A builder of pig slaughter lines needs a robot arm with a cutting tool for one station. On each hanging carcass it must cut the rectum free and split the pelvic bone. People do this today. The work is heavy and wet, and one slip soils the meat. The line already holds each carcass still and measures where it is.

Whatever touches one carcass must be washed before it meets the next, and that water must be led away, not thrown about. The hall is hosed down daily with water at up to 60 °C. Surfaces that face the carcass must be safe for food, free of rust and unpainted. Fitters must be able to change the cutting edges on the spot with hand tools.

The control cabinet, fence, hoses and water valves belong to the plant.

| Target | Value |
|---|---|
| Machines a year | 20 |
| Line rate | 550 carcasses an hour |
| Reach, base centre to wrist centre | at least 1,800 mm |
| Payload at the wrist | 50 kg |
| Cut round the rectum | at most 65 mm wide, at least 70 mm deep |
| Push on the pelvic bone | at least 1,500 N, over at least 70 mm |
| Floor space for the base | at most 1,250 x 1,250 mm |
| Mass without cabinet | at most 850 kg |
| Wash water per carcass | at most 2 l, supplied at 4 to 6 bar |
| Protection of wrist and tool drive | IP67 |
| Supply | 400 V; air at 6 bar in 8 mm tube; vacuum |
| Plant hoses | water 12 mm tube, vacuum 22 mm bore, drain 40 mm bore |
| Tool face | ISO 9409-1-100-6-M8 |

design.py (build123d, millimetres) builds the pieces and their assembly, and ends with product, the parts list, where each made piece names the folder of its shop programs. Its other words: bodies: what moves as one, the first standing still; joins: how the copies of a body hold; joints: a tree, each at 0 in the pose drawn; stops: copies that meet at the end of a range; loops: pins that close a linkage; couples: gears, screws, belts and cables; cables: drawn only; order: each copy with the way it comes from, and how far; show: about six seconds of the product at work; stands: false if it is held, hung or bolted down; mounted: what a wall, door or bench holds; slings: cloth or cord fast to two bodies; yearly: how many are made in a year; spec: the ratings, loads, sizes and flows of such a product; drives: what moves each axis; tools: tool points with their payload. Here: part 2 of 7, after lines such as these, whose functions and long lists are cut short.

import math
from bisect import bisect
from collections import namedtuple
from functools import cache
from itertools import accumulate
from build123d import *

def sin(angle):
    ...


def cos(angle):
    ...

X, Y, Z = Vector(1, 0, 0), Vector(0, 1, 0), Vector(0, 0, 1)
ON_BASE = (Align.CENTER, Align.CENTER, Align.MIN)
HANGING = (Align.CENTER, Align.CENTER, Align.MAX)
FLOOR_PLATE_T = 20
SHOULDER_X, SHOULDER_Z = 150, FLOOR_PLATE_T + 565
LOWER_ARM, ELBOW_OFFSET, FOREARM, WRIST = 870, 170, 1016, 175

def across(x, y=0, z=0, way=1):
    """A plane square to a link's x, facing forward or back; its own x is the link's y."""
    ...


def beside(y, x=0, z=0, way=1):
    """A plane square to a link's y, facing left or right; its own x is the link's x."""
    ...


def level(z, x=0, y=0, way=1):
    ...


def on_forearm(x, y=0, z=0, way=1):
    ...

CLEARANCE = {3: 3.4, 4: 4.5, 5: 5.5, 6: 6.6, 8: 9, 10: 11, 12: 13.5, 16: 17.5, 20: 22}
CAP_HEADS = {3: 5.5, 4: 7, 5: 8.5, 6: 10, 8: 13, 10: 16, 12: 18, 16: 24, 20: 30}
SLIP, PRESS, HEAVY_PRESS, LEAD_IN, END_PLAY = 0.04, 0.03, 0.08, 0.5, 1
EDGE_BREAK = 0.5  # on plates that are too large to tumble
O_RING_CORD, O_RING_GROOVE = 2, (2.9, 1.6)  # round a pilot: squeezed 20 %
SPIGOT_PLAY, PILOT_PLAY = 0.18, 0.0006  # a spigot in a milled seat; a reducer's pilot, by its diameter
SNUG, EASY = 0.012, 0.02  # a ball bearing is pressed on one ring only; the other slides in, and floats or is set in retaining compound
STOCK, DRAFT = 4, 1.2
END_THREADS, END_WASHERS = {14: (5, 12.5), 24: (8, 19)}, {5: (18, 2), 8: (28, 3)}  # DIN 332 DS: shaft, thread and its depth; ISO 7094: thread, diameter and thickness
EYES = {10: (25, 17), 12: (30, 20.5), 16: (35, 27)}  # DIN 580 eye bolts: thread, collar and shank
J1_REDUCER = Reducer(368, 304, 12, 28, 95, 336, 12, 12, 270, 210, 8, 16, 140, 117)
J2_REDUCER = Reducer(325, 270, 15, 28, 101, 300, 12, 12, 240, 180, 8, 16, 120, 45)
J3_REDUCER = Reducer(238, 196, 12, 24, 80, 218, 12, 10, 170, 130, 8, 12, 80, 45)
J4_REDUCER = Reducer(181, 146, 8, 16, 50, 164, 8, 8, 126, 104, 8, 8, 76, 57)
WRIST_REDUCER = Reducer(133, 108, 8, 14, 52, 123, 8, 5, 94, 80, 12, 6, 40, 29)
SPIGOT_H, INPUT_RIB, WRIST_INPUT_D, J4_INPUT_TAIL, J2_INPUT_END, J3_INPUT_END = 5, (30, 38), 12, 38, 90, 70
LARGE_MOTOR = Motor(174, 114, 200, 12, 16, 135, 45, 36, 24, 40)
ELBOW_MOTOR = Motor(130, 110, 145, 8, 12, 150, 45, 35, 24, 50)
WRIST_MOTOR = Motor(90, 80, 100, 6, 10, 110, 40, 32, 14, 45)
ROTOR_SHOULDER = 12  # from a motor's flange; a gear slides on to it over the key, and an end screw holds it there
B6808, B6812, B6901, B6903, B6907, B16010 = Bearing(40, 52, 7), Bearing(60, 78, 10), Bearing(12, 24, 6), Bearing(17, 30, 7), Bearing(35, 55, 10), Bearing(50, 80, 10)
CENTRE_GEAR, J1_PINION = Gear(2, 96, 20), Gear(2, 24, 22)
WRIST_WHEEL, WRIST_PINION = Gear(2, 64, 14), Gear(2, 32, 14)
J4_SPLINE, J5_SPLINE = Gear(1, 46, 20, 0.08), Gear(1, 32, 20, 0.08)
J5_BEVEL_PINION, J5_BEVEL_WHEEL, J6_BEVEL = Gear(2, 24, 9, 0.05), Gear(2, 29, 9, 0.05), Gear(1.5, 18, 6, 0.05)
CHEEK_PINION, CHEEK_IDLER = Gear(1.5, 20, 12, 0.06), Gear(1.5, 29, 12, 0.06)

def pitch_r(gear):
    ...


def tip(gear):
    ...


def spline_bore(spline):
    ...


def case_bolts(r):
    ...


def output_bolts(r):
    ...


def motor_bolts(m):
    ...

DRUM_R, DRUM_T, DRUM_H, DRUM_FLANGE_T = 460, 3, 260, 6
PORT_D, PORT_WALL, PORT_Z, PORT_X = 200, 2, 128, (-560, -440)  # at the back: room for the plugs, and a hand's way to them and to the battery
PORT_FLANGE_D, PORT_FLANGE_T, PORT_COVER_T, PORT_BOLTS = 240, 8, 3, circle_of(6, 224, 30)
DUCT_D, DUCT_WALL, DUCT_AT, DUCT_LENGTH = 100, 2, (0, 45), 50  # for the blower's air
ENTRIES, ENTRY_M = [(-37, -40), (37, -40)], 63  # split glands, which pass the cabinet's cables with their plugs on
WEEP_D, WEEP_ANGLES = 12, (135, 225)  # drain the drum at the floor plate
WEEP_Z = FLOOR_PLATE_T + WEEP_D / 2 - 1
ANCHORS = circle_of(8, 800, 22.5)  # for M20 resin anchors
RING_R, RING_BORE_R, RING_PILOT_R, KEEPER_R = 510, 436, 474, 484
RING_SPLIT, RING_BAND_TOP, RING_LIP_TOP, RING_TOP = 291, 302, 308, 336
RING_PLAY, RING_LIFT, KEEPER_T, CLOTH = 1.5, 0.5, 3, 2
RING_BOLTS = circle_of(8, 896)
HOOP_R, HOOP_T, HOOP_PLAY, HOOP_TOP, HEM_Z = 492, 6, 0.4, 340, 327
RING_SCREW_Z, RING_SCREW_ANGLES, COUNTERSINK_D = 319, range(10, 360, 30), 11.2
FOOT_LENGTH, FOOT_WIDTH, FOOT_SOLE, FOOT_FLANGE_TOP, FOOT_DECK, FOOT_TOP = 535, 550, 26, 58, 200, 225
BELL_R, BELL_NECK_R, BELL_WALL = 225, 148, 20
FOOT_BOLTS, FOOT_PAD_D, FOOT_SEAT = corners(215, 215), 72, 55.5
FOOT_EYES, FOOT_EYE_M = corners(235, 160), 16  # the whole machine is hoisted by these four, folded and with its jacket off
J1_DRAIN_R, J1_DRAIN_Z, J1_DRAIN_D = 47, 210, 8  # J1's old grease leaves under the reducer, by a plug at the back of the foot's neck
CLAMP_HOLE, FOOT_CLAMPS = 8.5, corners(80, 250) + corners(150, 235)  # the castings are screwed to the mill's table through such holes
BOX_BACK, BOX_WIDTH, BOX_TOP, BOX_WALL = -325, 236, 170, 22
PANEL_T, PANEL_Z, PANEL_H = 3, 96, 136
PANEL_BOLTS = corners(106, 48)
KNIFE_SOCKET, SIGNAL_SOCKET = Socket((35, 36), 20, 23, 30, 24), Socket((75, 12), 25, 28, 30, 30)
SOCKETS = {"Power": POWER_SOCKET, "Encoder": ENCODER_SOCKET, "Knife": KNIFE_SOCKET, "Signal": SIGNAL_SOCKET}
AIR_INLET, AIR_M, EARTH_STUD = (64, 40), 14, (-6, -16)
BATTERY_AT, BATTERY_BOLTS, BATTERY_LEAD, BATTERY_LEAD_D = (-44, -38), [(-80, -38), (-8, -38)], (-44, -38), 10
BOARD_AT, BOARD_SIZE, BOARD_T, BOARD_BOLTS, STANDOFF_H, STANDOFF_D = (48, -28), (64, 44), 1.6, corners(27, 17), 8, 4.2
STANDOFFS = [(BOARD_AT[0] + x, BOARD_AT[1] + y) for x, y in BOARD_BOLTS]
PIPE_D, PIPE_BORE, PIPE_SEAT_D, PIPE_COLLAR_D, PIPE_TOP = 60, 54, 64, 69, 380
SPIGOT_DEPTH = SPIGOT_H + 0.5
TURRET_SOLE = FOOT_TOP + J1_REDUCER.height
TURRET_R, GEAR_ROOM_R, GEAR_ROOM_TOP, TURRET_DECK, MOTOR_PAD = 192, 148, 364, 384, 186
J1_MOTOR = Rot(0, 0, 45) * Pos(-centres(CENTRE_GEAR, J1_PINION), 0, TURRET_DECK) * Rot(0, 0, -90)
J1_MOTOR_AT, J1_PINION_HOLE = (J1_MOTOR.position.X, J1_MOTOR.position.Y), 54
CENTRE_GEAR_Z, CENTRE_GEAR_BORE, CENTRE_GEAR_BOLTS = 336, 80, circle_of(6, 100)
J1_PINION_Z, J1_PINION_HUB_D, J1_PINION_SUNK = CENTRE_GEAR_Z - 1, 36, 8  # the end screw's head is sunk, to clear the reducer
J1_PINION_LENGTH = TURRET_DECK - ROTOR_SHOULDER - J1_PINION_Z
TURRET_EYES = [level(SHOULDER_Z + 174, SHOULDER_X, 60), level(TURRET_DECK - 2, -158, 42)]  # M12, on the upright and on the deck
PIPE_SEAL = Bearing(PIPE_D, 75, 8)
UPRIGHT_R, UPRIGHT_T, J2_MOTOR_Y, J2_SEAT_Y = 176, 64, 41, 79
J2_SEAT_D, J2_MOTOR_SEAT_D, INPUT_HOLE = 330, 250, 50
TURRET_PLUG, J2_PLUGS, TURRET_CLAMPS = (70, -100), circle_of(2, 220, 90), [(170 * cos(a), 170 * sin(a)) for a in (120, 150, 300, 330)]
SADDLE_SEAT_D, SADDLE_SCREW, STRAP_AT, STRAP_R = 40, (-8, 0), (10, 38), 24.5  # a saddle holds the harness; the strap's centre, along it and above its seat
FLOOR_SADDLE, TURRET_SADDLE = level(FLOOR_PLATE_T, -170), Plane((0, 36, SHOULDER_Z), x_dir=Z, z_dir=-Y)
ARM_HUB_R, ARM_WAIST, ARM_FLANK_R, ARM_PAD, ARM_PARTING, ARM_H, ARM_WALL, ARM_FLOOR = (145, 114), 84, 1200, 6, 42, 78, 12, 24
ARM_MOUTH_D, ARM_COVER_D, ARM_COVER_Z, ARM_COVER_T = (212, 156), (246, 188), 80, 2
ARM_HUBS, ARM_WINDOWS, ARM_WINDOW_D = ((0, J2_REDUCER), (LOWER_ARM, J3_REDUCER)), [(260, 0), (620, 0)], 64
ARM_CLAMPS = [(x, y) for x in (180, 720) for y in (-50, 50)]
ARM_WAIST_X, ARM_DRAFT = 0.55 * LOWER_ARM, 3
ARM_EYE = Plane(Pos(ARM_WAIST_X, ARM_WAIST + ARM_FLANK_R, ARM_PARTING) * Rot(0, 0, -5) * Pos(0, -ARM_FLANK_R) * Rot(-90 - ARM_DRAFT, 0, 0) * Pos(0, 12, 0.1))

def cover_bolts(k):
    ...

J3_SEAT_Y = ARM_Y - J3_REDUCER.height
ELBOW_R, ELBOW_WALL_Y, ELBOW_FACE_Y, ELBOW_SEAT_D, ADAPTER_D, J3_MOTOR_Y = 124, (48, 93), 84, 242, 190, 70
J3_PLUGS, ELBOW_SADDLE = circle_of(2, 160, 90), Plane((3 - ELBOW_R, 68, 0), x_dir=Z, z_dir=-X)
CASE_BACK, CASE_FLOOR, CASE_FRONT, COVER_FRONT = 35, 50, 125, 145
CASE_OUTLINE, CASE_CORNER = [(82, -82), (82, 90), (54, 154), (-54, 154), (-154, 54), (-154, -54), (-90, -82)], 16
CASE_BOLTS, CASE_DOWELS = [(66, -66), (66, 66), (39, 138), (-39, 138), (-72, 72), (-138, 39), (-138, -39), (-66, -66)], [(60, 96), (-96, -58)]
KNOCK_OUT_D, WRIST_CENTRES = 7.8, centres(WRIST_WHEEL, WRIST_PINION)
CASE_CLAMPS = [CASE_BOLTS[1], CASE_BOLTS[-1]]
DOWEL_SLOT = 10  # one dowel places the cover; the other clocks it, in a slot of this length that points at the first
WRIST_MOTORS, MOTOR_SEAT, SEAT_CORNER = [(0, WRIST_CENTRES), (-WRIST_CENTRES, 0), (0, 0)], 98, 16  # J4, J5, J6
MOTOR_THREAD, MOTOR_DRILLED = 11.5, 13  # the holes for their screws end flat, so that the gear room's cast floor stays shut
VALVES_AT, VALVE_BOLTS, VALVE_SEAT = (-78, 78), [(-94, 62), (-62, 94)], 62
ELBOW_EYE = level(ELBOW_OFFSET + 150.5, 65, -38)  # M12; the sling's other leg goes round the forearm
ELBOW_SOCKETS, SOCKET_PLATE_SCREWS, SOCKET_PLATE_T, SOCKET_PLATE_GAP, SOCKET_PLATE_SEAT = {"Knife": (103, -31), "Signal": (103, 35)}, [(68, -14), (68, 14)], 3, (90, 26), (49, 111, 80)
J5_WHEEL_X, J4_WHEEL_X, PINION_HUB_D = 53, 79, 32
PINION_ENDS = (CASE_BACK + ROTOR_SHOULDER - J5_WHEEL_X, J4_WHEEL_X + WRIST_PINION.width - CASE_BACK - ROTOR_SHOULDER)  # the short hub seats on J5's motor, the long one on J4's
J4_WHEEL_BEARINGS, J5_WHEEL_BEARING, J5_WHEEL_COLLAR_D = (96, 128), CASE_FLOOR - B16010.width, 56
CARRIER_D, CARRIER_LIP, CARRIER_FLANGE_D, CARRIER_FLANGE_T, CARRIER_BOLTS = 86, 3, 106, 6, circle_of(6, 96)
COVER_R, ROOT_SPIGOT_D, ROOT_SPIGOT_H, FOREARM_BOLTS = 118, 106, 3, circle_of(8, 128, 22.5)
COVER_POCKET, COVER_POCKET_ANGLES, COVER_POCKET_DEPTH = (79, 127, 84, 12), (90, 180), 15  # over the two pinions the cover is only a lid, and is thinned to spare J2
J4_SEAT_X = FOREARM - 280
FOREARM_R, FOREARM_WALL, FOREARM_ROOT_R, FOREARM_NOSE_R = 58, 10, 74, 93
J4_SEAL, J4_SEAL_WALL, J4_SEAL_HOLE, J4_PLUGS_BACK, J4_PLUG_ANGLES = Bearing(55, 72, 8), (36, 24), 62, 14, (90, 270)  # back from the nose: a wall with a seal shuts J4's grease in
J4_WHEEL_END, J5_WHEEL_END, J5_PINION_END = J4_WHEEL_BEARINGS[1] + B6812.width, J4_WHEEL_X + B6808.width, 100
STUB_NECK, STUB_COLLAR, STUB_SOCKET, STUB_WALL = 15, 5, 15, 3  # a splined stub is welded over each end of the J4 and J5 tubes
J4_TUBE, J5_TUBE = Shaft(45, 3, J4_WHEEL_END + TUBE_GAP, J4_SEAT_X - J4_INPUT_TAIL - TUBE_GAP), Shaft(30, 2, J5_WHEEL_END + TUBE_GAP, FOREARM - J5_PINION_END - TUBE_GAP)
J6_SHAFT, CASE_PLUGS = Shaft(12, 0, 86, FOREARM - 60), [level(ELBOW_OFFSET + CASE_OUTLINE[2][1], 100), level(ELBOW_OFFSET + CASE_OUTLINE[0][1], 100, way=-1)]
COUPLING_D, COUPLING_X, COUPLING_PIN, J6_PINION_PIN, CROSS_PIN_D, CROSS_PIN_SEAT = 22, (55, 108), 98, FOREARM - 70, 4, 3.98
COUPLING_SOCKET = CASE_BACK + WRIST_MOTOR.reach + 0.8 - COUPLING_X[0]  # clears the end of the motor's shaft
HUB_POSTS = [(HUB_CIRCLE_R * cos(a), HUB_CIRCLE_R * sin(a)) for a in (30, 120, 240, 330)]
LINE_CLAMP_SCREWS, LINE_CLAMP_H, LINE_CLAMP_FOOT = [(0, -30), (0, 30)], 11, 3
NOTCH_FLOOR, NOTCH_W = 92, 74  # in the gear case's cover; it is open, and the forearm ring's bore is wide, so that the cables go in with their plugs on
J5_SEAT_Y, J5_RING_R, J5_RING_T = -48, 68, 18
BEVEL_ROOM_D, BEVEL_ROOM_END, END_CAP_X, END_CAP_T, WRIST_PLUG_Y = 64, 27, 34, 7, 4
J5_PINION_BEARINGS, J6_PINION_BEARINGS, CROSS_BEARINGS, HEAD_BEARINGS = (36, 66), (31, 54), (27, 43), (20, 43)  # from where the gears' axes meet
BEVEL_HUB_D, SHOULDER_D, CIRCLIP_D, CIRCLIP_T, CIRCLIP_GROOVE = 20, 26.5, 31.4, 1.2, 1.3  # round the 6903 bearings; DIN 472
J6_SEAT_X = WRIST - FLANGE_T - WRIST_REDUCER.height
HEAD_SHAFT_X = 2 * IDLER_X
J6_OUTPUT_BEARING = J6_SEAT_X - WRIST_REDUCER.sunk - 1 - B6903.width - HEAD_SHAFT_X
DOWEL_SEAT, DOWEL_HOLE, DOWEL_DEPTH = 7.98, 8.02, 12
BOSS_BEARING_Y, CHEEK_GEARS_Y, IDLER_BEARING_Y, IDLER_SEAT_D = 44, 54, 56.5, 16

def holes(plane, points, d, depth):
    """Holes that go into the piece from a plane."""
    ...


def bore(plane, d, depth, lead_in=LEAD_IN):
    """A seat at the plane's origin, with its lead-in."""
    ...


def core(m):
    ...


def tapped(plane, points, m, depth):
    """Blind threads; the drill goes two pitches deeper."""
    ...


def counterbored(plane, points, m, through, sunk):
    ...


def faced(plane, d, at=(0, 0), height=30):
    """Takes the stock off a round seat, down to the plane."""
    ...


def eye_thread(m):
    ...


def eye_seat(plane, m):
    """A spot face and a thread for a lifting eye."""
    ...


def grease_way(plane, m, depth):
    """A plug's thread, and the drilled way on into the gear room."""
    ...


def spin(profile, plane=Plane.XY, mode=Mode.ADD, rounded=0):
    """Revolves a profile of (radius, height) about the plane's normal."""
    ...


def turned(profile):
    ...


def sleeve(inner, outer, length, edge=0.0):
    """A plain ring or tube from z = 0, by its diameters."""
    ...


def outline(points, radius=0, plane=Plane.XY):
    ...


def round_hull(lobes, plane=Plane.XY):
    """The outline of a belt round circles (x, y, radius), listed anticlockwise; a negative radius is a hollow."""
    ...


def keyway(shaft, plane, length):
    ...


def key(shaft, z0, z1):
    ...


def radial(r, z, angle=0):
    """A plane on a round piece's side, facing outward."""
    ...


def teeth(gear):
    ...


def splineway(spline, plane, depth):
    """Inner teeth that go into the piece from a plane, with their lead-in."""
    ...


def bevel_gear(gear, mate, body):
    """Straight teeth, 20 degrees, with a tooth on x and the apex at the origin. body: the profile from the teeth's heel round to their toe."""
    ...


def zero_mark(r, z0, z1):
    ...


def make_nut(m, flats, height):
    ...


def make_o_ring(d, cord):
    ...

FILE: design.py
# ======== Reducers and motors. A reducer stands on its case's seat, its output toward +z; a motor's shaft points to -z.


def o_ring_groove(pilot):
    """In the face of a unit, round its pilot."""
    r, (width, depth) = pilot / 2, O_RING_GROOVE
    spin([(r, 0), (r + width, 0), (r + width, depth), (r, depth)], mode=Mode.SUBTRACT)


def make_pilot_ring(pilot):
    return make_o_ring(pilot + 1, O_RING_CORD)


@cache
def make_reducer_case(r):
    """Ring housing with the pins, and the outer races of the two main bearings."""
    pilot, inside, top = r.pilot * (1 - PILOT_PLAY) / 2, r.output / 2 + 0.05, r.height - 5
    with BuildPart() as part:
        spin([(inside, -r.sunk), (pilot - 1, -r.sunk), (pilot, 1 - r.sunk), (pilot, 0), (r.outer / 2, 0), (r.outer / 2, r.flange), (pilot, r.flange), (pilot, top), (inside, top),
              (inside, top - 10), (inside + 4, top - 10), (inside + 4, 4), (inside, 4)])
        o_ring_groove(2 * pilot)
        holes(level(r.flange), case_bolts(r), CLEARANCE[r.case_m], r.flange)
        zero_mark(pilot, top - 10, top)
    return part.part


@cache
def make_reducer_output(r):
    """Carrier with its cranks and two lobed discs, drawn as one."""
    outside, inside, top, spigot = r.output / 2, r.bore / 2, r.height - 5, (r.spigot - SLIP) / 2
    with BuildPart() as part:
        spin([(inside, -r.sunk), (outside, -r.sunk), (outside, 4.05), (outside + 3.5, 4.05), (outside + 3.5, top - 10.05), (outside, top - 10.05), (outside, r.height), (spigot, r.height),
              (spigot, r.height + SPIGOT_H - 1), (spigot - 1, r.height + SPIGOT_H), (inside, r.height + SPIGOT_H)])
        holes(level(INPUT_RIB[1] + 0.05), [(0, 0)], r.bore + 4.1, INPUT_RIB[1] - INPUT_RIB[0] + 0.1)
        zero_mark(outside, top, r.height)
        if r is J4_REDUCER:
            counterbored(level(-r.sunk, way=-1), output_bolts(r), r.m, r.sunk + r.height, 10)
        else:
            holes(level(r.height), output_bolts(r), r.m, 2 * r.m)
    return part.part


def input_rib(r):
    spin([(r.bore / 2 - 1, INPUT_RIB[0]), (r.bore / 2 + 2, INPUT_RIB[0]), (r.bore / 2 + 2, INPUT_RIB[1]), (r.bore / 2 - 1, INPUT_RIB[1])])


@cache
def make_input_gear(r, shaft, start, end):
    """The reducer's input gear, keyed; teeth not drawn, simplified. It slides on a motor's shaft and is bolted to its end; a bevel gear's shank is pressed in."""
    socket = (shaft + (EASY if shaft in END_THREADS else -PRESS)) / 2
    with BuildPart() as part:
        spin([(socket, start), (r.bore / 2 - 0.05, start), (r.bore / 2 - 0.05, end), (0, end), (0, start + 39), (socket, start + 39)])
        input_rib(r)
        keyway(shaft, level(start, way=-1), 39)
        if shaft in END_THREADS:
            holes(level(end), [(0, 0)], CLEARANCE[END_THREADS[shaft][0]], end - start)
    return part.part


def make_j1_input():
    r, face, pilot = J1_REDUCER, TURRET_SOLE - CENTRE_GEAR_Z, (CENTRE_GEAR_BORE - SLIP) / 2
    with BuildPart() as part:
        spin([(34, face - 8), (pilot, face - 8), (pilot, face), (r.bore / 2 - 0.05, face), (r.bore / 2 - 0.05, r.height - 10), (34, r.height - 10)])
        input_rib(r)
        holes(level(face, way=-1), CENTRE_GEAR_BOLTS, 6, 16)
    return part.part


def make_j4_input():
    r, inside, track = J4_REDUCER, spline_bore(J4_SPLINE) / 2 - 0.5, J4_SEAL.bore / 2
    with BuildPart() as part:
        spin([(inside, -J4_INPUT_TAIL), (track - 1, -J4_INPUT_TAIL), (track, 3 - J4_INPUT_TAIL), (track, -r.sunk), (r.bore / 2 - 0.05, -r.sunk), (r.bore / 2 - 0.05, r.height - 5), (inside, r.height - 5)])
        input_rib(r)
        splineway(J4_SPLINE, level(-J4_INPUT_TAIL, way=-1), J4_INPUT_TAIL)
    return part.part


@cache
def make_motor(m):
    """Flange, stator and power socket."""
    with BuildPart() as part:
        with BuildSketch():
            RectangleRounded(m.square, m.square, m.square / 10)
        extrude(amount=m.flange)
        with BuildSketch(Plane.XY.offset(m.flange)):
            RegularPolygon(m.square / 2 - 2, 8, major_radius=False, rotation=22.5)
        extrude(amount=m.body - m.flange)
        Cylinder((m.pilot - SLIP) / 2, 4, align=HANGING)
        o_ring_groove(m.pilot - SLIP)
        with Locations((-m.square / 2 + 3, 0, m.body - 25)):
            Box(20, 34, 34, align=(Align.MAX, Align.CENTER, Align.CENTER))
        holes(level(m.flange), motor_bolts(m), CLEARANCE[m.m], m.flange)
        holes(level(m.body), [(0, 0)], m.shaft + 6.1, m.body + 4)
        holes(level(m.body - 15), [(0, 0)], m.square / 2 + 1, m.body - 35)
    return part.part


@cache
def make_rotor(m):
    shaft, journal, magnets = m.shaft / 2, m.shaft / 2 + 3, m.square / 4
    with BuildPart() as part:
        spin([(0, -m.reach), (shaft - 0.5, -m.reach), (shaft, 0.5 - m.reach), (shaft, -ROTOR_SHOULDER), (journal, -ROTOR_SHOULDER), (journal, 20.05), (magnets, 20.05), (magnets, m.body - 15.05), (journal, m.body - 15.05),
              (journal, m.body + m.brake - 2), (0, m.body + m.brake - 2)])
        key(m.shaft, 2 - m.reach, -ROTOR_SHOULDER - 2)
        holes(level(-m.reach, way=-1), [(0, 0)], *END_THREADS[m.shaft])
    return part.part


@cache
def make_brake(m):
    r, inside = m.square / 2 - 5, m.shaft / 2 + 3.5
    return turned([(inside, m.body), (r, m.body), (r, m.body + m.brake - 4), (r - 4, m.body + m.brake), (inside, m.body + m.brake)])


@cache
def make_encoder(m):
    z, r = m.body + m.brake, 36
    with BuildPart() as part:
        spin([(0, z), (r, z), (r, z + m.encoder - 6), (r - 6, z + m.encoder), (0, z + m.encoder)])
        with Locations(radial(r - 2, z + 14, 180).location):
            Cylinder(8, 14, align=ON_BASE)
    return part.part


# The wrist's bevel gears, each about the point where its axis meets its mate's. The shop has no bevel generator: a gear cutter supplies them, hardened and lapped in pairs.


def make_j5_bevel_pinion():
    """Splined to the J5 tube. It runs in two bearings, and the J6 pinion's two sit inside it."""
    journal, seat, z, end = (B6808.bore + SNUG) / 2, (B6903.outer + EASY) / 2, J5_PINION_BEARINGS[0], J5_PINION_END
    floor, relief = J6_PINION_BEARINGS[1] + B6903.width, J5_PINION_BEARINGS[1] + B6808.width
    with BuildPart() as part:
        bevel_gear(J5_BEVEL_PINION, J5_BEVEL_WHEEL, [(21, z - 4), (21, z), (journal, z), (journal, relief), (journal - 0.3, relief + 1), (journal - 0.3, end), (SHOULDER_D / 2, end),
                                                     (SHOULDER_D / 2, floor), (seat, floor), (seat, 25)])
        splineway(J5_SPLINE, level(end), J5_SPLINE.width + STUB_NECK)
    return part.part


def make_j5_bevel_wheel():
    shank, shoulder = WRIST_INPUT_D / 2, -J5_SEAT_Y - 10
    with BuildPart() as part:
        bevel_gear(J5_BEVEL_WHEEL, J5_BEVEL_PINION, [(25, 28), (12, 28), (12, shoulder), (shank, shoulder), (shank, shoulder + 32), (0, shoulder + 32), (0, 21), (19, 21)])
        key(WRIST_INPUT_D, shoulder + 6, shoulder + 30)
    return part.part


def j6_bevel(seat, shoulder, end=0):
    """Its journal runs from the seat to the shoulder; beyond that a keyed shank may follow."""
    hub, journal, r = BEVEL_HUB_D / 2, (B6903.bore + SNUG) / 2, WRIST_INPUT_D / 2
    shank = [(r, shoulder), (r, end - LEAD_IN), (r - LEAD_IN, end), (0, end)] if end else [(0, shoulder)]
    bevel_gear(J6_BEVEL, J6_BEVEL, [(hub, 16.5), (hub, seat), (journal, seat), (journal, shoulder - LEAD_IN), (journal - LEAD_IN, shoulder), *shank, (0, 11), (7.5, 11)])
    if end:
        key(WRIST_INPUT_D, shoulder + 1, end - 1)


def make_j6_bevel_pinion():
    """Its socket takes the core shaft."""
    end = FOREARM - J6_PINION_PIN + 10
    with BuildPart() as part:
        j6_bevel(J6_PINION_BEARINGS[0], end)
        holes(level(end), [(0, 0)], J6_SHAFT.d + SLIP, end - FOREARM + J6_SHAFT.end)
        holes(radial(10, FOREARM - J6_PINION_PIN), [(0, 0)], CROSS_PIN_D, 20)
    return part.part


def make_cross_shaft(bearings):
    """One lies on the J5 axis and one in the head; the gears in the left cheek join them."""
    with BuildPart() as part:
        j6_bevel(bearings[0], CHEEK_GEARS_Y, CHEEK_GEARS_Y + CHEEK_PINION.width)
    return part.part


def make_j6_output_pinion():
    shoulder = J6_SEAT_X - WRIST_REDUCER.sunk - HEAD_SHAFT_X
    with BuildPart() as part:
        j6_bevel(J6_OUTPUT_BEARING, shoulder, shoulder + 30)
    return part.part


def make_end_cap():
    """Its rubber rim is 0.2 larger than its seat."""
    r = B6808.outer / 2 + 0.1
    return turned([(0, END_CAP_T - 2), (r - 2, END_CAP_T - 2), (r - 2, 0), (r, 0), (r, END_CAP_T), (0, END_CAP_T)])


def make_circlip():
    with BuildPart() as part:
        add(sleeve(B6903.outer - 4.6, CIRCLIP_D, CIRCLIP_T))
        Box(CIRCLIP_D, 8, CIRCLIP_T, align=(Align.MIN, Align.CENTER, Align.MIN), mode=Mode.SUBTRACT)
    return part.part


# ======== Drum and base rings


def make_floor_plate():
    """Until the foot is on, eye bolts in its four threads lift it, with the drum."""
    with BuildPart() as part:
        Cylinder(DRUM_R - DRUM_T, FLOOR_PLATE_T, align=ON_BASE)
        holes(level(FLOOR_PLATE_T), ANCHORS, CLEARANCE[20], FLOOR_PLATE_T)
        holes(level(FLOOR_PLATE_T), FOOT_BOLTS, 20, FLOOR_PLATE_T)
        tapped(FLOOR_SADDLE, [SADDLE_SCREW], 6, 12)
    return part.part


def port_opening(r):
    """The port's outline at that distance behind the drum's axis. The laser cuts it square to the sheet, before this is rolled."""
    half, middle = PORT_D / 2 + 0.1, DRUM_R - DRUM_T
    points = [(half * cos(a), half * sin(a)) for a in range(0, 360, 10)]
    return [(-r, y * r / math.sqrt(middle ** 2 - y ** 2), PORT_Z + z) for y, z in points]


def make_drum():
    with BuildPart() as part:
        add(sleeve(2 * (DRUM_R - DRUM_T), 2 * DRUM_R, DRUM_H - DRUM_FLANGE_T))
        loft([Face(Wire(Edge.make_spline(port_opening(r), periodic=True))) for r in (DRUM_R - 20, DRUM_R + 5)], ruled=True, mode=Mode.SUBTRACT)
        for angle in WEEP_ANGLES:
            holes(radial(DRUM_R + 1, WEEP_Z, angle), [(0, 0)], WEEP_D, 10)
    return part.part


def make_port():
    return sleeve(PORT_D - 2 * PORT_WALL, PORT_D, PORT_X[1] - PORT_X[0])


def make_port_flange():
    with BuildPart() as part:
        add(sleeve(PORT_D + 0.2, PORT_FLANGE_D, PORT_FLANGE_T))
        holes(level(PORT_FLANGE_T), PORT_BOLTS, 6, PORT_FLANGE_T)
    return part.part


def make_port_cover():
    with BuildPart() as part:
        Cylinder(PORT_FLANGE_D / 2, PORT_COVER_T, align=ON_BASE)
        for points, d in ((PORT_BOLTS, CLEARANCE[6]), ([DUCT_AT], DUCT_D - 2 * DUCT_WALL), (ENTRIES, ENTRY_M + 0.4)):
            holes(level(PORT_COVER_T), points, d, PORT_COVER_T)
    return part.part


def make_duct():
    return sleeve(DUCT_D - 2 * DUCT_WALL, DUCT_D, DUCT_LENGTH)


def make_drum_flange():
    with BuildPart() as part:
        add(sleeve(2 * RING_BORE_R, 2 * (RING_R - 2), DRUM_FLANGE_T, EDGE_BREAK))
        holes(level(DRUM_FLANGE_T), RING_BOLTS, 6, DRUM_FLANGE_T)
    return part.part


def make_fixed_ring():
    with BuildPart() as part:
        spin([(RING_BORE_R, DRUM_H), (RING_R, DRUM_H), (RING_R, RING_SPLIT - 1.5), (RING_R - 1.5, RING_SPLIT), (RING_PILOT_R, RING_SPLIT), (RING_PILOT_R, RING_LIP_TOP), (RING_BORE_R, RING_LIP_TOP)])
        holes(level(RING_LIP_TOP), RING_BOLTS, CLEARANCE[6], RING_LIP_TOP - DRUM_H)
    return part.part


def make_turning_ring():
    """Turns with the skirt round the fixed ring's pilot; the hem lies in the rebate at its top."""
    sole, lip, inside = RING_SPLIT + 0.05, RING_LIP_TOP - RING_LIFT, RING_PILOT_R + RING_PLAY
    with BuildPart() as part:
        spin([(inside, sole), (RING_R - 1, sole), (RING_R - 1, RING_BAND_TOP), (RING_R, RING_BAND_TOP), (RING_R, RING_TOP - 2), (RING_R - 2, RING_TOP), (HOOP_R + CLOTH + 0.5, RING_TOP),
              (HOOP_R + CLOTH + 0.5, HEM_Z), (HOOP_R + HOOP_PLAY, HEM_Z), (HOOP_R + HOOP_PLAY, lip), (inside, lip)])
        for angle in RING_SCREW_ANGLES:
            bore(radial(RING_R, RING_SCREW_Z, angle), CLEARANCE[5], RING_R - HOOP_R + 1, (COUNTERSINK_D - CLEARANCE[5]) / 2)
    return part.part


def make_ring_keeper():
    with BuildPart() as part:
        add(sleeve(2 * RING_BORE_R, 2 * KEEPER_R, KEEPER_T))
        holes(level(KEEPER_T), RING_BOLTS, CLEARANCE[6], KEEPER_T)
    return part.part


def make_hoop():
    """The skirt's hem is glued round it."""
    with BuildPart() as part:
        with Locations((0, 0, RING_LIP_TOP)):
            add(sleeve(2 * (HOOP_R - HOOP_T), 2 * HOOP_R, HOOP_TOP - RING_LIP_TOP))
        for angle in RING_SCREW_ANGLES:
            holes(radial(HOOP_R, RING_SCREW_Z, angle), [(0, 0)], 5, HOOP_T + 1)
    return part.part


# ======== Foot and J1


def drafted(sketch, up, down=0, taper=DRAFT, mode=Mode.ADD):
    """Extrudes a sketch from the parting, narrowing both ways."""
    normal = sketch.faces()[0].normal_at()
    for length, way in ((up, 1), (down, -1)):
        if length:
            extrude(sketch if way > 0 else -sketch.faces()[0], length, dir=normal * way, taper=taper, mode=mode)


def slab(plane, x0, x1, width, radius):
    return outline([(x0, -width / 2), (x1, -width / 2), (x1, width / 2), (x0, width / 2)], radius, plane)


def cast_together(radius, *solids):
    """Joins the solids, with a fillet where they meet."""
    with BuildPart() as part:
        add(solids)
        fillet(new_edges(*solids, combined=part.part), radius)
    return part.part


def foot_outside():
    sole, top, bottom = level(FOOT_SOLE), FOOT_TOP + STOCK, FLOOR_PLATE_T - STOCK
    with BuildPart() as flange:
        drafted(slab(sole, -FOOT_LENGTH / 2, FOOT_LENGTH / 2, FOOT_WIDTH, 50), FOOT_FLANGE_TOP - FOOT_SOLE, taper=3)
        fillet(flange.edges().group_by(Axis.Z)[-1], 8)
    with BuildPart() as box:
        drafted(slab(sole, BOX_BACK - STOCK - 1.5, 0, BOX_WIDTH + 6, 6), BOX_TOP - FOOT_SOLE)
        fillet(box.edges().group_by(Axis.Z)[-1], 2.5)
    with BuildPart() as pads:
        with Locations(*((*p, bottom) for p in FOOT_BOLTS)):
            Cone(FOOT_PAD_D / 2 - 1, FOOT_PAD_D / 2 + 1, 2 * (FOOT_SOLE - bottom), align=ON_BASE)
    bell = turned([(0, FOOT_SOLE), (BELL_R + 8, FOOT_SOLE), (BELL_NECK_R + 2, FOOT_DECK), (BELL_NECK_R, top), (0, top)])
    return cast_together(5, flange.part, box.part, bell, pads.part)


def foot_core():
    """The bell's hollow and the cable tunnel, with their prints."""
    r, roof, below = BELL_R - BELL_WALL + 6, FOOT_DECK - STOCK, 40
    with BuildPart() as part:
        drafted(slab(level(FOOT_SOLE), BOX_BACK - 50, 0, BOX_WIDTH - 2 * BOX_WALL, 10), BOX_TOP - BOX_WALL - FOOT_SOLE, below)
        fillet(part.edges().group_by(Axis.Z)[-1], 5)
        with BuildPart() as bell:
            spin([(0, FOOT_SOLE - below), (r - 2, FOOT_SOLE - below), (r, FOOT_SOLE), (BELL_NECK_R - BELL_WALL + 1, roof), (0, roof)])
            fillet(bell.edges().sort_by(Axis.Z)[-1], 12)
    return part.part


def j1_drain():
    return radial(BELL_NECK_R + 2, J1_DRAIN_Z, 180)


def make_foot():
    r, top = J1_REDUCER, level(FOOT_TOP)
    with BuildPart() as part:
        add(foot_outside())
        add(foot_core(), mode=Mode.SUBTRACT)
        split(bisect_by=level(FLOOR_PLATE_T), keep=Keep.TOP)
        split(bisect_by=top, keep=Keep.BOTTOM)
        split(bisect_by=across(BOX_BACK), keep=Keep.TOP)
        bore(top, r.spigot, SPIGOT_DEPTH)
        bore(top.offset(-SPIGOT_DEPTH), PIPE_SEAT_D, FOOT_TOP - FOOT_DECK)
        holes(top, output_bolts(r), CLEARANCE[r.m], FOOT_TOP - FOOT_DECK)
        holes(level(FOOT_DECK), output_bolts(r), 28, STOCK + 1)
        holes(level(FOOT_FLANGE_TOP), FOOT_BOLTS, CLEARANCE[20], FOOT_FLANGE_TOP)
        holes(level(FOOT_FLANGE_TOP), FOOT_BOLTS, 44, FOOT_FLANGE_TOP - FOOT_SEAT)
        tapped(across(BOX_BACK, 0, PANEL_Z, -1), PANEL_BOLTS, 6, 16)
        holes(level(FOOT_FLANGE_TOP), FOOT_CLAMPS, CLAMP_HOLE, FOOT_FLANGE_TOP)
        holes(level(FOOT_FLANGE_TOP), FOOT_EYES, FOOT_EYE_M, FOOT_FLANGE_TOP)
        holes(level(FOOT_FLANGE_TOP), FOOT_EYES, EYES[FOOT_EYE_M][0] + 1, FOOT_FLANGE_TOP - FOOT_SEAT)
        holes(top, [(-J1_DRAIN_R, 0)], J1_DRAIN_D, FOOT_TOP - J1_DRAIN_Z)
        grease_way(j1_drain(), 12, BELL_NECK_R + 2 - J1_DRAIN_R + J1_DRAIN_D / 2)
    return part.part


def make_cable_pipe():
    r, seat, collar, z = PIPE_BORE / 2, (PIPE_SEAT_D + HEAVY_PRESS) / 2, PIPE_COLLAR_D / 2, FOOT_TOP - SPIGOT_DEPTH
    return turned([(r + 1, FOOT_DECK), (seat - 1, FOOT_DECK), (seat, FOOT_DECK + 2), (seat, z), (collar, z), (collar, z + 4), (PIPE_D / 2, z + 4), (PIPE_D / 2, PIPE_TOP - 3), (PIPE_D / 2 - 1, PIPE_TOP),
                   (r + 1, PIPE_TOP), (r, PIPE_TOP - 1), (r, FOOT_DECK + 1)])


def make_connector_panel():
    with BuildPart() as part:
        extrude(slab(Plane.XY, -BOX_WIDTH / 2, BOX_WIDTH / 2, PANEL_H, 6), PANEL_T)
        for points, d in (([*PANEL_BOLTS, EARTH_STUD], CLEARANCE[6]), *(([s.at], s.m + 0.4) for s in SOCKETS.values()), ([AIR_INLET], AIR_M + 0.4),
                          ([BATTERY_LEAD], BATTERY_LEAD_D), (BATTERY_BOLTS, 3), (STANDOFFS, STANDOFF_D)):
            holes(level(PANEL_T), points, d, PANEL_T)
    return part.part


def make_battery_board():
    """Feeds the encoders' counters from the cabinet's 5 V or, with the cabinet off, from the battery through a fuse."""
    with BuildPart() as part:
        Box(*BOARD_SIZE, BOARD_T, align=ON_BASE)
        holes(level(BOARD_T), BOARD_BOLTS, 3.2, BOARD_T)
    return part.part


def make_bulkhead(m, body, length, passage=0, shank=14):
    """A socket or push-in union that is nutted into a panel; its thread points to -z."""
    with BuildPart() as part:
        spin([(passage / 2, -shank), (m / 2, -shank), (m / 2, 0), (body / 2 + 3, 0), (body / 2 + 3, 4), (body / 2, 4), (body / 2, length), (passage / 2, length)])
    return part.part


def make_socket(s):
    return make_bulkhead(s.m, s.body, s.length)


def make_socket_nut(s):
    return make_nut(s.m, s.flats, 5)


def make_battery_box():
    with BuildPart() as part:
        extrude(slab(Plane.XY, -42, 42, 16, 6), 3)
        extrude(slab(Plane.XY, -30, 30, 56, 4), 20)
        holes(level(3), [(x - BATTERY_AT[0], 0) for x, _ in BATTERY_BOLTS], CLEARANCE[3], 3)
    return part.part


def make_earth_lug():
    with BuildPart() as part:
        extrude(round_hull([(0, 0, 6), (14, 0, 2.5)]), 1)
        with Locations(across(9, 0, 3).location):
            Cylinder(2.8, 10, align=ON_BASE)
        holes(level(1), [(0, 0)], 6.4, 1)
    return part.part


def make_saddle():
    """With its strap drawn tight round the harness, which runs along x."""
    x, z = STRAP_AT
    with BuildPart() as part:
        extrude(slab(Plane.XY, -16, 16, 14, 3), 6)
        extrude(slab(Plane.XY, x - 6, x + 6, 14, 3), z - STRAP_R - 0.5)
        spin([(STRAP_R, -5), (STRAP_R + 2, -5), (STRAP_R + 2, 5), (STRAP_R, 5)], across(x, 0, z))
        holes(level(6), [SADDLE_SCREW], CLEARANCE[6], 6)
    return part.part


def saddle_seat(plane):
    faced(plane, SADDLE_SEAT_D, height=6)
    tapped(plane, [SADDLE_SCREW], 6, 12)


def make_centre_gear():
    with BuildPart() as part:
        teeth(CENTRE_GEAR)
        bore(level(0, way=-1), CENTRE_GEAR_BORE, CENTRE_GEAR.width)
        holes(level(CENTRE_GEAR.width), CENTRE_GEAR_BOLTS, CLEARANCE[6], CENTRE_GEAR.width)
    return part.part


def make_j1_pinion():
    with BuildPart() as part:
        teeth(J1_PINION)
        Cylinder(J1_PINION_HUB_D / 2, J1_PINION_LENGTH, align=ON_BASE)
        bore(level(J1_PINION_LENGTH), LARGE_MOTOR.shaft + EASY, J1_PINION_LENGTH)
        holes(level(0, way=-1), [(0, 0)], END_WASHERS[8][0] + 1, J1_PINION_SUNK)
        keyway(LARGE_MOTOR.shaft, level(J1_PINION_LENGTH), J1_PINION_LENGTH)
    return part.part

# ======== Turret and lower arm


def turret_outside():
    z = TURRET_SOLE - STOCK
    height, lean = SHOULDER_Z + UPRIGHT_R - z, math.tan(math.radians(DRAFT))
    middle = (J2_MOTOR_Y + J2_SEAT_Y) / 2
    with BuildPart() as upright:
        extrude(round_hull([(SHOULDER_X, SHOULDER_Z, UPRIGHT_R), (SHOULDER_X - UPRIGHT_R, z - 20, 8), (SHOULDER_X + UPRIGHT_R, z - 20, 8)], Plane.XZ), 200, both=True)
        extrude(outline([(middle - UPRIGHT_T / 2, z), (middle + UPRIGHT_T / 2, z), (middle + UPRIGHT_T / 2 - lean * (height + 1), z + height + 1), (middle - UPRIGHT_T / 2 + lean * (height + 1), z + height + 1)],
                        plane=Plane.YZ), 500, both=True, mode=Mode.INTERSECT)
        fillet([e for e in upright.edges() if e.center().Z > z + 1 and e.length > UPRIGHT_T], 5)
    with BuildPart() as deck:
        spin([(0, z), (TURRET_R, z), (TURRET_R - 2, TURRET_DECK), (0, TURRET_DECK)])
        fillet(deck.edges().sort_by(Axis.Z)[-1], 10)
    with BuildPart() as pad:
        drafted(slab(Plane(J1_MOTOR).offset(z - TURRET_DECK), -MOTOR_PAD / 2, MOTOR_PAD / 2, MOTOR_PAD, 20), TURRET_DECK + STOCK - z)
    return cast_together(3, deck.part, pad.part, upright.part)


def motor_pad():
    """What is milled flat for the J1 motor."""
    return slab(Plane(J1_MOTOR), -MOTOR_PAD / 2 - 3, MOTOR_PAD / 2 + 3, MOTOR_PAD + 6, 20)


def turret_core():
    z = TURRET_SOLE - STOCK
    return turned([(0, z - 30), (GEAR_ROOM_R - 1, z - 30), (GEAR_ROOM_R + 1, z), (GEAR_ROOM_R, GEAR_ROOM_TOP - 4), (GEAR_ROOM_R - 4, GEAR_ROOM_TOP), (0, GEAR_ROOM_TOP)])


def motor_seat(plane, m, wall, hole):
    bore(plane, m.pilot, 4.5)
    holes(plane, [(0, 0)], hole, wall)
    tapped(plane, motor_bolts(m), m.m, min(2 * m.m, wall))


def reducer_seat(plane, r, depth):
    bore(plane, r.pilot, r.sunk + 0.5)
    tapped(plane, case_bolts(r), r.case_m, depth)


def make_turret():
    sole, j2_seat, j2_motor = level(TURRET_SOLE, way=-1), beside(J2_SEAT_Y, SHOULDER_X, SHOULDER_Z), beside(J2_MOTOR_Y, SHOULDER_X, SHOULDER_Z, -1)
    with BuildPart() as part:
        add(turret_outside())
        add(turret_core(), mode=Mode.SUBTRACT)
        split(bisect_by=level(TURRET_SOLE), keep=Keep.TOP)
        reducer_seat(sole, J1_REDUCER, 26)
        bore(level(GEAR_ROOM_TOP, way=-1), PIPE_SEAL.outer, PIPE_SEAL.width)
        holes(level(TURRET_DECK), [(0, 0)], PIPE_D + 2, TURRET_DECK - GEAR_ROOM_TOP)
        extrude(motor_pad(), STOCK + 1, mode=Mode.SUBTRACT)
        motor_seat(Plane(J1_MOTOR), LARGE_MOTOR, 24, J1_PINION_HOLE)
        holes(level(TURRET_DECK), [TURRET_PLUG], 12, TURRET_DECK - GEAR_ROOM_TOP)
        holes(level(TURRET_DECK), TURRET_CLAMPS, CLAMP_HOLE, TURRET_DECK)
        faced(j2_seat, J2_SEAT_D, height=14)
        reducer_seat(j2_seat, J2_REDUCER, 26)
        faced(j2_motor, J2_MOTOR_SEAT_D, height=14)
        motor_seat(j2_motor, LARGE_MOTOR, J2_SEAT_Y - J2_MOTOR_Y, INPUT_HOLE)
        holes(j2_motor, J2_PLUGS, 12, J2_SEAT_Y - J2_MOTOR_Y)  # grease in and out
        saddle_seat(TURRET_SADDLE)
        for plane in TURRET_EYES:
            eye_seat(plane, 12)
    return part.part


def arm_outline(inset):
    flank = ARM_WAIST + ARM_FLANK_R
    return round_hull([(0, 0, ARM_HUB_R[0] - inset), (ARM_WAIST_X, -flank, -ARM_FLANK_R - inset), (LOWER_ARM, 0, ARM_HUB_R[1] - inset), (ARM_WAIST_X, flank, -ARM_FLANK_R - inset)], level(ARM_PARTING))


def arm_body(inset, radius):
    with BuildPart() as part:
        drafted(arm_outline(inset), ARM_H - ARM_PARTING - inset, ARM_PARTING - ARM_PAD - inset, ARM_DRAFT)
        levels = part.edges().group_by(Axis.Z)
        fillet(levels[0] + levels[-1], radius)
    return part.part


def lower_arm_outside():
    with BuildPart() as hubs:
        for k, (x, r) in enumerate(ARM_HUBS):
            spin([(0, -STOCK), (r.output / 2 + 4, -STOCK), (r.output / 2 + 5, ARM_PARTING), (0, ARM_PARTING)], level(0, x))
            spin([(0, ARM_PARTING), (ARM_COVER_D[k] / 2 + 2, ARM_PARTING), (ARM_COVER_D[k] / 2, ARM_COVER_Z + STOCK), (0, ARM_COVER_Z + STOCK)], level(0, x))
    return cast_together(5, arm_body(0, 12), hubs.part)


def lower_arm_core():
    """The hollow, with prints through both mouths and both cable windows."""
    with BuildPart() as part:
        add(arm_body(ARM_WALL, 6))
        for k, (x, _) in enumerate(ARM_HUBS):
            r = ARM_MOUTH_D[k] / 2
            spin([(0, 0), (r + 9, 0), (r + 3, ARM_FLOOR + 2), (0, ARM_FLOOR + 2)], level(0, x), Mode.SUBTRACT)
            fillet(part.edges(Select.NEW), 4)
            spin([(0, ARM_PARTING), (r + 1, ARM_PARTING), (r - 1, ARM_COVER_Z + 34), (0, ARM_COVER_Z + 34)], level(0, x))
        for x, y in ARM_WINDOWS:
            spin([(0, -24), (ARM_WINDOW_D / 2 - 0.5, -24), (ARM_WINDOW_D / 2 + 0.7, ARM_PARTING), (0, ARM_PARTING)], level(0, x, y))
    return part.part


def make_lower_arm():
    with BuildPart() as part:
        add(lower_arm_outside())
        add(lower_arm_core(), mode=Mode.SUBTRACT)
        split(bisect_by=Plane.XY, keep=Keep.TOP)
        split(bisect_by=level(ARM_COVER_Z), keep=Keep.BOTTOM)
        for k, (x, r) in enumerate(ARM_HUBS):
            bore(level(0, x, way=-1), r.spigot, SPIGOT_DEPTH)
            holes(level(ARM_FLOOR, x), output_bolts(r), CLEARANCE[r.m], ARM_FLOOR)
            holes(level(ARM_FLOOR + 3, x), output_bolts(r), CAP_HEADS[r.m] + 2, 3)
            tapped(level(ARM_COVER_Z, x), cover_bolts(k), 5, 9)
        holes(level(ARM_H), ARM_CLAMPS, CLAMP_HOLE, ARM_H)
        tapped(ARM_EYE, [(0, 0)], 10, eye_thread(10))
    return part.part


def arm_cover(k):
    with BuildPart() as part:
        Cylinder(ARM_COVER_D[k] / 2, ARM_COVER_T, align=ON_BASE)
        holes(level(ARM_COVER_T), cover_bolts(k), CLEARANCE[5], ARM_COVER_T)
    return part.part


def make_shoulder_cover():
    return arm_cover(0)


def make_elbow_cover():
    return arm_cover(1)


def make_grommet():
    r, inside = ARM_WINDOW_D / 2 + 0.3, ARM_WINDOW_D / 2 - 4
    return turned([(inside, -3), (r + 4, -3), (r + 4, 0), (r, 0), (r, ARM_WALL), (r + 1.2, ARM_WALL), (r - 1, ARM_WALL + 3), (inside, ARM_WALL + 3)])


# ======== Elbow and forearm


def make_j3_adapter():
    """Carries the J3 reducer on one face and its motor on the other."""
    r, seat = J3_REDUCER, level(J3_SEAT_Y - J3_MOTOR_Y)
    shoulder, spigot = ELBOW_FACE_Y - J3_MOTOR_Y, (ADAPTER_D - SPIGOT_PLAY) / 2
    with BuildPart() as part:
        spin([(0, 0), (spigot - 1, 0), (spigot, 1), (spigot, shoulder), (r.outer / 2, shoulder), (r.outer / 2, seat.origin.Z), (0, seat.origin.Z)])
        bore(seat, r.pilot, r.sunk + 0.5)
        holes(seat, case_bolts(r), CLEARANCE[r.case_m], seat.origin.Z)
        motor_seat(level(0, way=-1), ELBOW_MOTOR, seat.origin.Z - r.sunk, INPUT_HOLE)
        holes(seat, J3_PLUGS, 12, seat.origin.Z)  # grease in and out
    return part.part


def elbow_case_outside():
    x, (y0, y1) = CASE_FRONT + STOCK, ELBOW_WALL_Y
    lean = math.tan(math.radians(DRAFT)) * (x + ELBOW_R + 1)
    with BuildPart() as wall:
        extrude(round_hull([(0, 0, ELBOW_R), (x + 20, 2 - ELBOW_R, 6), (x + 20, ELBOW_R - 2, 6)], Plane.XZ), 200, both=True)
        extrude(outline([(x, y0 - 2), (x, y1), (-ELBOW_R - 1, y1 - lean), (-ELBOW_R - 1, y0 - 2 + lean)]), 200, both=True, mode=Mode.INTERSECT)
        fillet([e for e in wall.edges() if e.center().X < x - 1 and e.length > y1 - y0 + 10], 4)
    with BuildPart() as box:
        drafted(outline(CASE_OUTLINE, CASE_CORNER, on_forearm(x)), 0, x - CASE_BACK + STOCK)
    return cast_together(3, box.part, wall.part)


def elbow_case_core():
    """The gear room, with its print."""
    depth = CASE_FRONT + STOCK - CASE_FLOOR
    with BuildPart() as part:
        for (y, z), gear in zip(WRIST_MOTORS, (WRIST_PINION, WRIST_PINION, WRIST_WHEEL)):
            r = tip(gear) + 7
            with BuildPart() as room:
                spin([(0, -depth), (r - 1.7, -depth), (r, 0), (r - 0.7, 30), (0, 30)], on_forearm(CASE_FRONT + STOCK, y, z))
                fillet(room.edges().sort_by(Axis.X)[0], 3)
    return part.part


def make_elbow_case():
    front, back = on_forearm(CASE_FRONT), on_forearm(CASE_BACK)
    with BuildPart() as part:
        add(elbow_case_outside())
        add(elbow_case_core(), mode=Mode.SUBTRACT)
        split(bisect_by=front, keep=Keep.BOTTOM)
        tapped(front, CASE_BOLTS, 10, 22)
        holes(front, CASE_DOWELS, 8, 12)
        holes(front, CASE_DOWELS, KNOCK_OUT_D, CASE_FRONT - CASE_BACK + STOCK)  # to drive the dowels out
        holes(front, CASE_CLAMPS, CLAMP_HOLE, CASE_FRONT - CASE_BACK + STOCK)
        with BuildSketch(back):
            with Locations(*WRIST_MOTORS):
                RectangleRounded(MOTOR_SEAT, MOTOR_SEAT, SEAT_CORNER)
            with Locations(VALVES_AT):
                RectangleRounded(VALVE_SEAT, VALVE_SEAT, SEAT_CORNER)
            add(slab(Plane.XY, *SOCKET_PLATE_SEAT, SEAT_CORNER))
        extrude(amount=-STOCK, mode=Mode.SUBTRACT)
        for y, z in WRIST_MOTORS:
            seat = on_forearm(CASE_BACK, y, z, -1)
            bore(seat, WRIST_MOTOR.pilot if y or z else B16010.outer + EASY, CASE_FLOOR - CASE_BACK + 1)  # the middle one also holds the J5 wheel's rear bearing
            holes(seat, motor_bolts(WRIST_MOTOR), WRIST_MOTOR.m, MOTOR_THREAD)
            holes(seat, motor_bolts(WRIST_MOTOR), core(WRIST_MOTOR.m), MOTOR_DRILLED)
        tapped(on_forearm(CASE_BACK, way=-1), [(y, -z) for y, z in VALVE_BOLTS], 5, 12)
        tapped(on_forearm(CASE_BACK, way=-1), SOCKET_PLATE_SCREWS, 6, 9)
        for plane in CASE_PLUGS:
            holes(plane, [(0, 0)], 12, 20)  # grease in and out
        eye_seat(ELBOW_EYE, 12)
        faced(beside(ELBOW_FACE_Y), ELBOW_SEAT_D, height=12)
        bore(beside(ELBOW_FACE_Y), ADAPTER_D, ELBOW_FACE_Y - ELBOW_WALL_Y[0] + 3)
        tapped(beside(ELBOW_FACE_Y), case_bolts(J3_REDUCER), J3_REDUCER.case_m, 23)
        saddle_seat(ELBOW_SADDLE)
        extrude(slab(beside(ELBOW_FACE_Y), -ELBOW_R - 1, -ADAPTER_D / 2, SADDLE_SEAT_D, 0), 12, mode=Mode.SUBTRACT)  # the rim is open where the saddle's seat runs into it
    return part.part


def make_socket_plate():
    (low, high), knife, signal = SOCKET_PLATE_SCREWS, ELBOW_SOCKETS["Knife"], ELBOW_SOCKETS["Signal"]
    with BuildPart() as part:
        with BuildSketch():
            add(round_hull([(*low, 9), (*knife, KNIFE_SOCKET.m / 2 + 4), (*signal, SIGNAL_SOCKET.m / 2 + 5), (*high, 9)]))
            add(slab(Plane.XY, SOCKET_PLATE_GAP[0], 2 * SOCKET_PLATE_GAP[0], SOCKET_PLATE_GAP[1], 6), mode=Mode.SUBTRACT)
        extrude(amount=SOCKET_PLATE_T)
        holes(level(SOCKET_PLATE_T), SOCKET_PLATE_SCREWS, CLEARANCE[6], SOCKET_PLATE_T)
        for name, centre in ELBOW_SOCKETS.items():
            holes(level(SOCKET_PLATE_T), [centre], SOCKETS[name].m + 0.4, SOCKET_PLATE_T)
    return part.part


def cover_pockets():
    return [slab(Plane.XY.rotated((0, 0, angle)), *COVER_POCKET) for angle in COVER_POCKET_ANGLES]


def dowel_slot():
    first, second = map(Vector, CASE_DOWELS)
    with BuildSketch(Plane(second, x_dir=first - second, z_dir=Z)) as sketch:
        SlotOverall(DOWEL_SLOT, DOWEL_HOLE)
    return sketch.sketch


def make_gear_case_cover():
    t = COVER_FRONT - CASE_FRONT
    front, back = level(t), level(0, way=-1)
    with BuildPart() as part:
        with BuildSketch():
            add(outline(CASE_OUTLINE, CASE_CORNER))
            Circle(COVER_R)
            add(slab(Plane.XY, NOTCH_FLOOR, 2 * COVER_R, NOTCH_W, 2), mode=Mode.SUBTRACT)
        extrude(amount=t)
        bore(front, ROOT_SPIGOT_D, ROOT_SPIGOT_H + 0.5)
        bore(back, CARRIER_D, t)
        for pocket in cover_pockets():
            extrude(front * pocket, -COVER_POCKET_DEPTH, mode=Mode.SUBTRACT)
        tapped(back, CARRIER_BOLTS, 5, 12)
        counterbored(back, FOREARM_BOLTS, 10, t, 10.5)
        for points, d in ((CASE_BOLTS, CLEARANCE[10]), (CASE_DOWELS[:1], DOWEL_HOLE), (HUB_POSTS, 8)):
            holes(front, points, d, t)
        extrude(dowel_slot(), t, mode=Mode.SUBTRACT)
        tapped(across(NOTCH_FLOOR, 0, t / 2), [p[::-1] for p in LINE_CLAMP_SCREWS], 4, 8)
    return part.part


def make_bearing_carrier():
    """Holds the J4 wheel's two bearings in one bore, the first of them close in front of the teeth."""
    start, floor, end, flange = J4_WHEEL_BEARINGS[0], J4_WHEEL_END, J4_WHEEL_END + CARRIER_LIP, CASE_FRONT - CARRIER_FLANGE_T
    r, spigot, lip = CARRIER_D / 2, (CARRIER_D - SLIP) / 2, B6812.outer / 2 - CARRIER_LIP
    with BuildPart() as part:
        spin([(lip, start), (r, start), (r, flange), (CARRIER_FLANGE_D / 2, flange), (CARRIER_FLANGE_D / 2, CASE_FRONT), (spigot, CASE_FRONT), (spigot, end - LEAD_IN), (spigot - LEAD_IN, end), (lip, end)])
        bore(level(start, way=-1), B6812.outer + EASY, floor - start)
        holes(level(CASE_FRONT), CARRIER_BOLTS, CLEARANCE[5], CARRIER_FLANGE_T)
    return part.part


def make_wrist_pinion():
    g, (z0, z1) = WRIST_PINION, PINION_ENDS
    with BuildPart() as part:
        teeth(g)
        with Locations((0, 0, z0)):
            Cylinder(PINION_HUB_D / 2, z1 - z0, align=ON_BASE)
        for end in (level(z0, way=-1), level(z1)):
            bore(end, WRIST_MOTOR.shaft + EASY, z1 - z0)
        keyway(WRIST_MOTOR.shaft, level(z1), z1 - z0)
    return part.part


def make_j4_wheel():
    """Its hub runs in the carrier's two bearings, and it holds the J5 wheel's front bearing."""
    g, shoulder, end = WRIST_WHEEL, J4_WHEEL_BEARINGS[0] - J4_WHEEL_X, J4_WHEEL_END - J4_WHEEL_X
    seat = (B6812.bore + SNUG) / 2
    with BuildPart() as part:
        teeth(g)
        spin([(0, 0), (32, 0), (32, shoulder), (seat, shoulder), (seat, end - 0.5), (seat - 0.5, end), (0, end)])
        bore(level(0, way=-1), B6808.outer + EASY, B6808.width)
        holes(level(0, way=-1), [(0, 0)], B6808.outer - 3, B6808.width + 2)
        splineway(J4_SPLINE, level(end), end)
    return part.part


def make_j5_wheel():
    """Its teeth lie between two bearings: one in the case's back wall, one in the J4 wheel."""
    g, shoulder, end, seat = WRIST_WHEEL, J4_WHEEL_X - J5_WHEEL_X, J5_WHEEL_END - J5_WHEEL_X, (B6808.bore + SNUG) / 2
    start, collar, journal = J5_WHEEL_BEARING - J5_WHEEL_X, CASE_FLOOR - J5_WHEEL_X, (B16010.bore - EASY) / 2
    with BuildPart() as part:
        teeth(g)
        spin([(0, start), (journal - LEAD_IN, start), (journal, start + LEAD_IN), (journal, collar), (J5_WHEEL_COLLAR_D / 2, collar), (J5_WHEEL_COLLAR_D / 2, 0), (21.5, 0), (21.5, shoulder), (seat, shoulder),
              (seat, end - 0.5), (seat - 0.5, end), (0, end)])
        splineway(J5_SPLINE, level(end), end - start)
    return part.part


def stub_seat(spline):
    """From a stub's tip to the end of its tube."""
    return spline.width + STUB_NECK + STUB_COLLAR


def spline_stub(spline, tube):
    """The neck lets the hob run out; the collar sets the tube's end play."""
    inside, neck, socket, top = tube.d / 2 - tube.wall, pitch_r(spline) - 1.5 * spline.module, tube.d / 2 + 0.05, tip(spline)
    collar, seat, end, outside = spline.width + STUB_NECK, stub_seat(spline), stub_seat(spline) + STUB_SOCKET, tube.d / 2 + STUB_WALL
    with BuildPart() as part:
        teeth(spline)
        spin([(top - 1, 0), (top + 1, 0), (top + 1, 2)], mode=Mode.SUBTRACT)
        spin([(0, 0), (neck, 0), (neck, collar), (outside, collar), (outside, end), (0, end)])
        holes(level(end), [(0, 0)], 2 * inside, end)
        bore(level(end), 2 * socket, end - seat)
    return part.part


def make_j4_stub():
    return spline_stub(J4_SPLINE, J4_TUBE)


def make_j5_stub():
    return spline_stub(J5_SPLINE, J5_TUBE)


def drive_tube(tube):
    return sleeve(tube.d - 2 * tube.wall, tube.d, tube.end - tube.start)


def make_j4_tube():
    return drive_tube(J4_TUBE)


def make_j5_tube():
    return drive_tube(J5_TUBE)


def make_j6_shaft():
    s = J6_SHAFT
    with BuildPart() as part:
        Cylinder(s.d / 2, s.end - s.start, align=ON_BASE)
        for x in (COUPLING_PIN, J6_PINION_PIN):
            holes(radial(s.d / 2, x - s.start), [(0, 0)], CROSS_PIN_SEAT, s.d)
    return part.part


def make_bearing_sleeve():
    """Stretched over the outer ring, which it holds between a lip and a bead."""
    inside, outside, end = B6901.outer / 2 - 0.05, J5_TUBE.d / 2 - J5_TUBE.wall + 0.15, B6901.width
    return turned([(inside - 1, -2), (outside - 0.5, -2), (outside, -1), (outside, end + 2), (inside, end + 2), (inside - 0.4, end + 1), (inside - 0.4, end), (inside, end), (inside, 0), (inside - 1, 0)])


def make_j6_coupling():
    """Pinned to the core shaft; the motor's keyed shaft slides in, so that the motor comes off alone."""
    length = COUPLING_X[1] - COUPLING_X[0]
    with BuildPart() as part:
        add(sleeve(J6_SHAFT.d + SLIP, COUPLING_D, length, 0.5))
        bore(level(0, way=-1), WRIST_MOTOR.shaft + SLIP, COUPLING_SOCKET)
        keyway(WRIST_MOTOR.shaft, level(length), length)
        holes(radial(COUPLING_D / 2, COUPLING_PIN - COUPLING_X[0], 90), [(0, 0)], CROSS_PIN_D, COUPLING_D)
    return part.part


def forearm_section(inset, z0, z1):
    """Radii along the forearm, from its root: a flange, the tube, and the flared nose."""
    end = J4_SEAT_X - COVER_FRONT
    if inset:
        r = FOREARM_R - FOREARM_WALL
        return [(r, z0), (r, end - 100), (J4_REDUCER.pilot / 2 - STOCK, end - 12), (J4_REDUCER.pilot / 2 - STOCK, z1)]
    return [(FOREARM_ROOT_R, z0), (FOREARM_ROOT_R, 28), (FOREARM_R + 2, 70), (FOREARM_R, 200), (FOREARM_R, end - 110), (FOREARM_ROOT_R, end - 40), (FOREARM_ROOT_R, end - 26),
            (FOREARM_NOSE_R, end - 24), (FOREARM_NOSE_R, z1)]


def blended(section, radius):
    with BuildPart() as part:
        with BuildSketch(Plane.XZ) as profile:
            Polygon((0, section[0][1]), *section, (0, section[-1][1]), align=None)
            fillet([v for v in profile.vertices() if section[0][1] < v.Y < section[-1][1]], radius)
        revolve(axis=Axis.Z)
    return part.part


def forearm_outside():
    end = J4_SEAT_X - COVER_FRONT + STOCK
    return blended(forearm_section(False, -ROOT_SPIGOT_H - STOCK, end), 5)


def forearm_core():
    end, neck = J4_SEAT_X - COVER_FRONT, J4_SEAL_HOLE / 2 - STOCK
    z0, z1 = (end - back for back in J4_SEAL_WALL)
    with BuildPart() as part:
        add(blended(forearm_section(True, -70, end + 70), 30))
        spin([(neck, z0), (FOREARM_NOSE_R, z0), (FOREARM_NOSE_R, z1), (neck, z1)], mode=Mode.SUBTRACT)
        fillet([e for e in part.edges().filter_by(GeomType.CIRCLE) if z0 - 0.1 < e.center().Z < z1 + 0.1 and e.radius > neck + 1], 4)
    return part.part


def j4_plugs():
    return [radial(FOREARM_NOSE_R, J4_SEAT_X - COVER_FRONT - J4_PLUGS_BACK, angle) for angle in J4_PLUG_ANGLES]
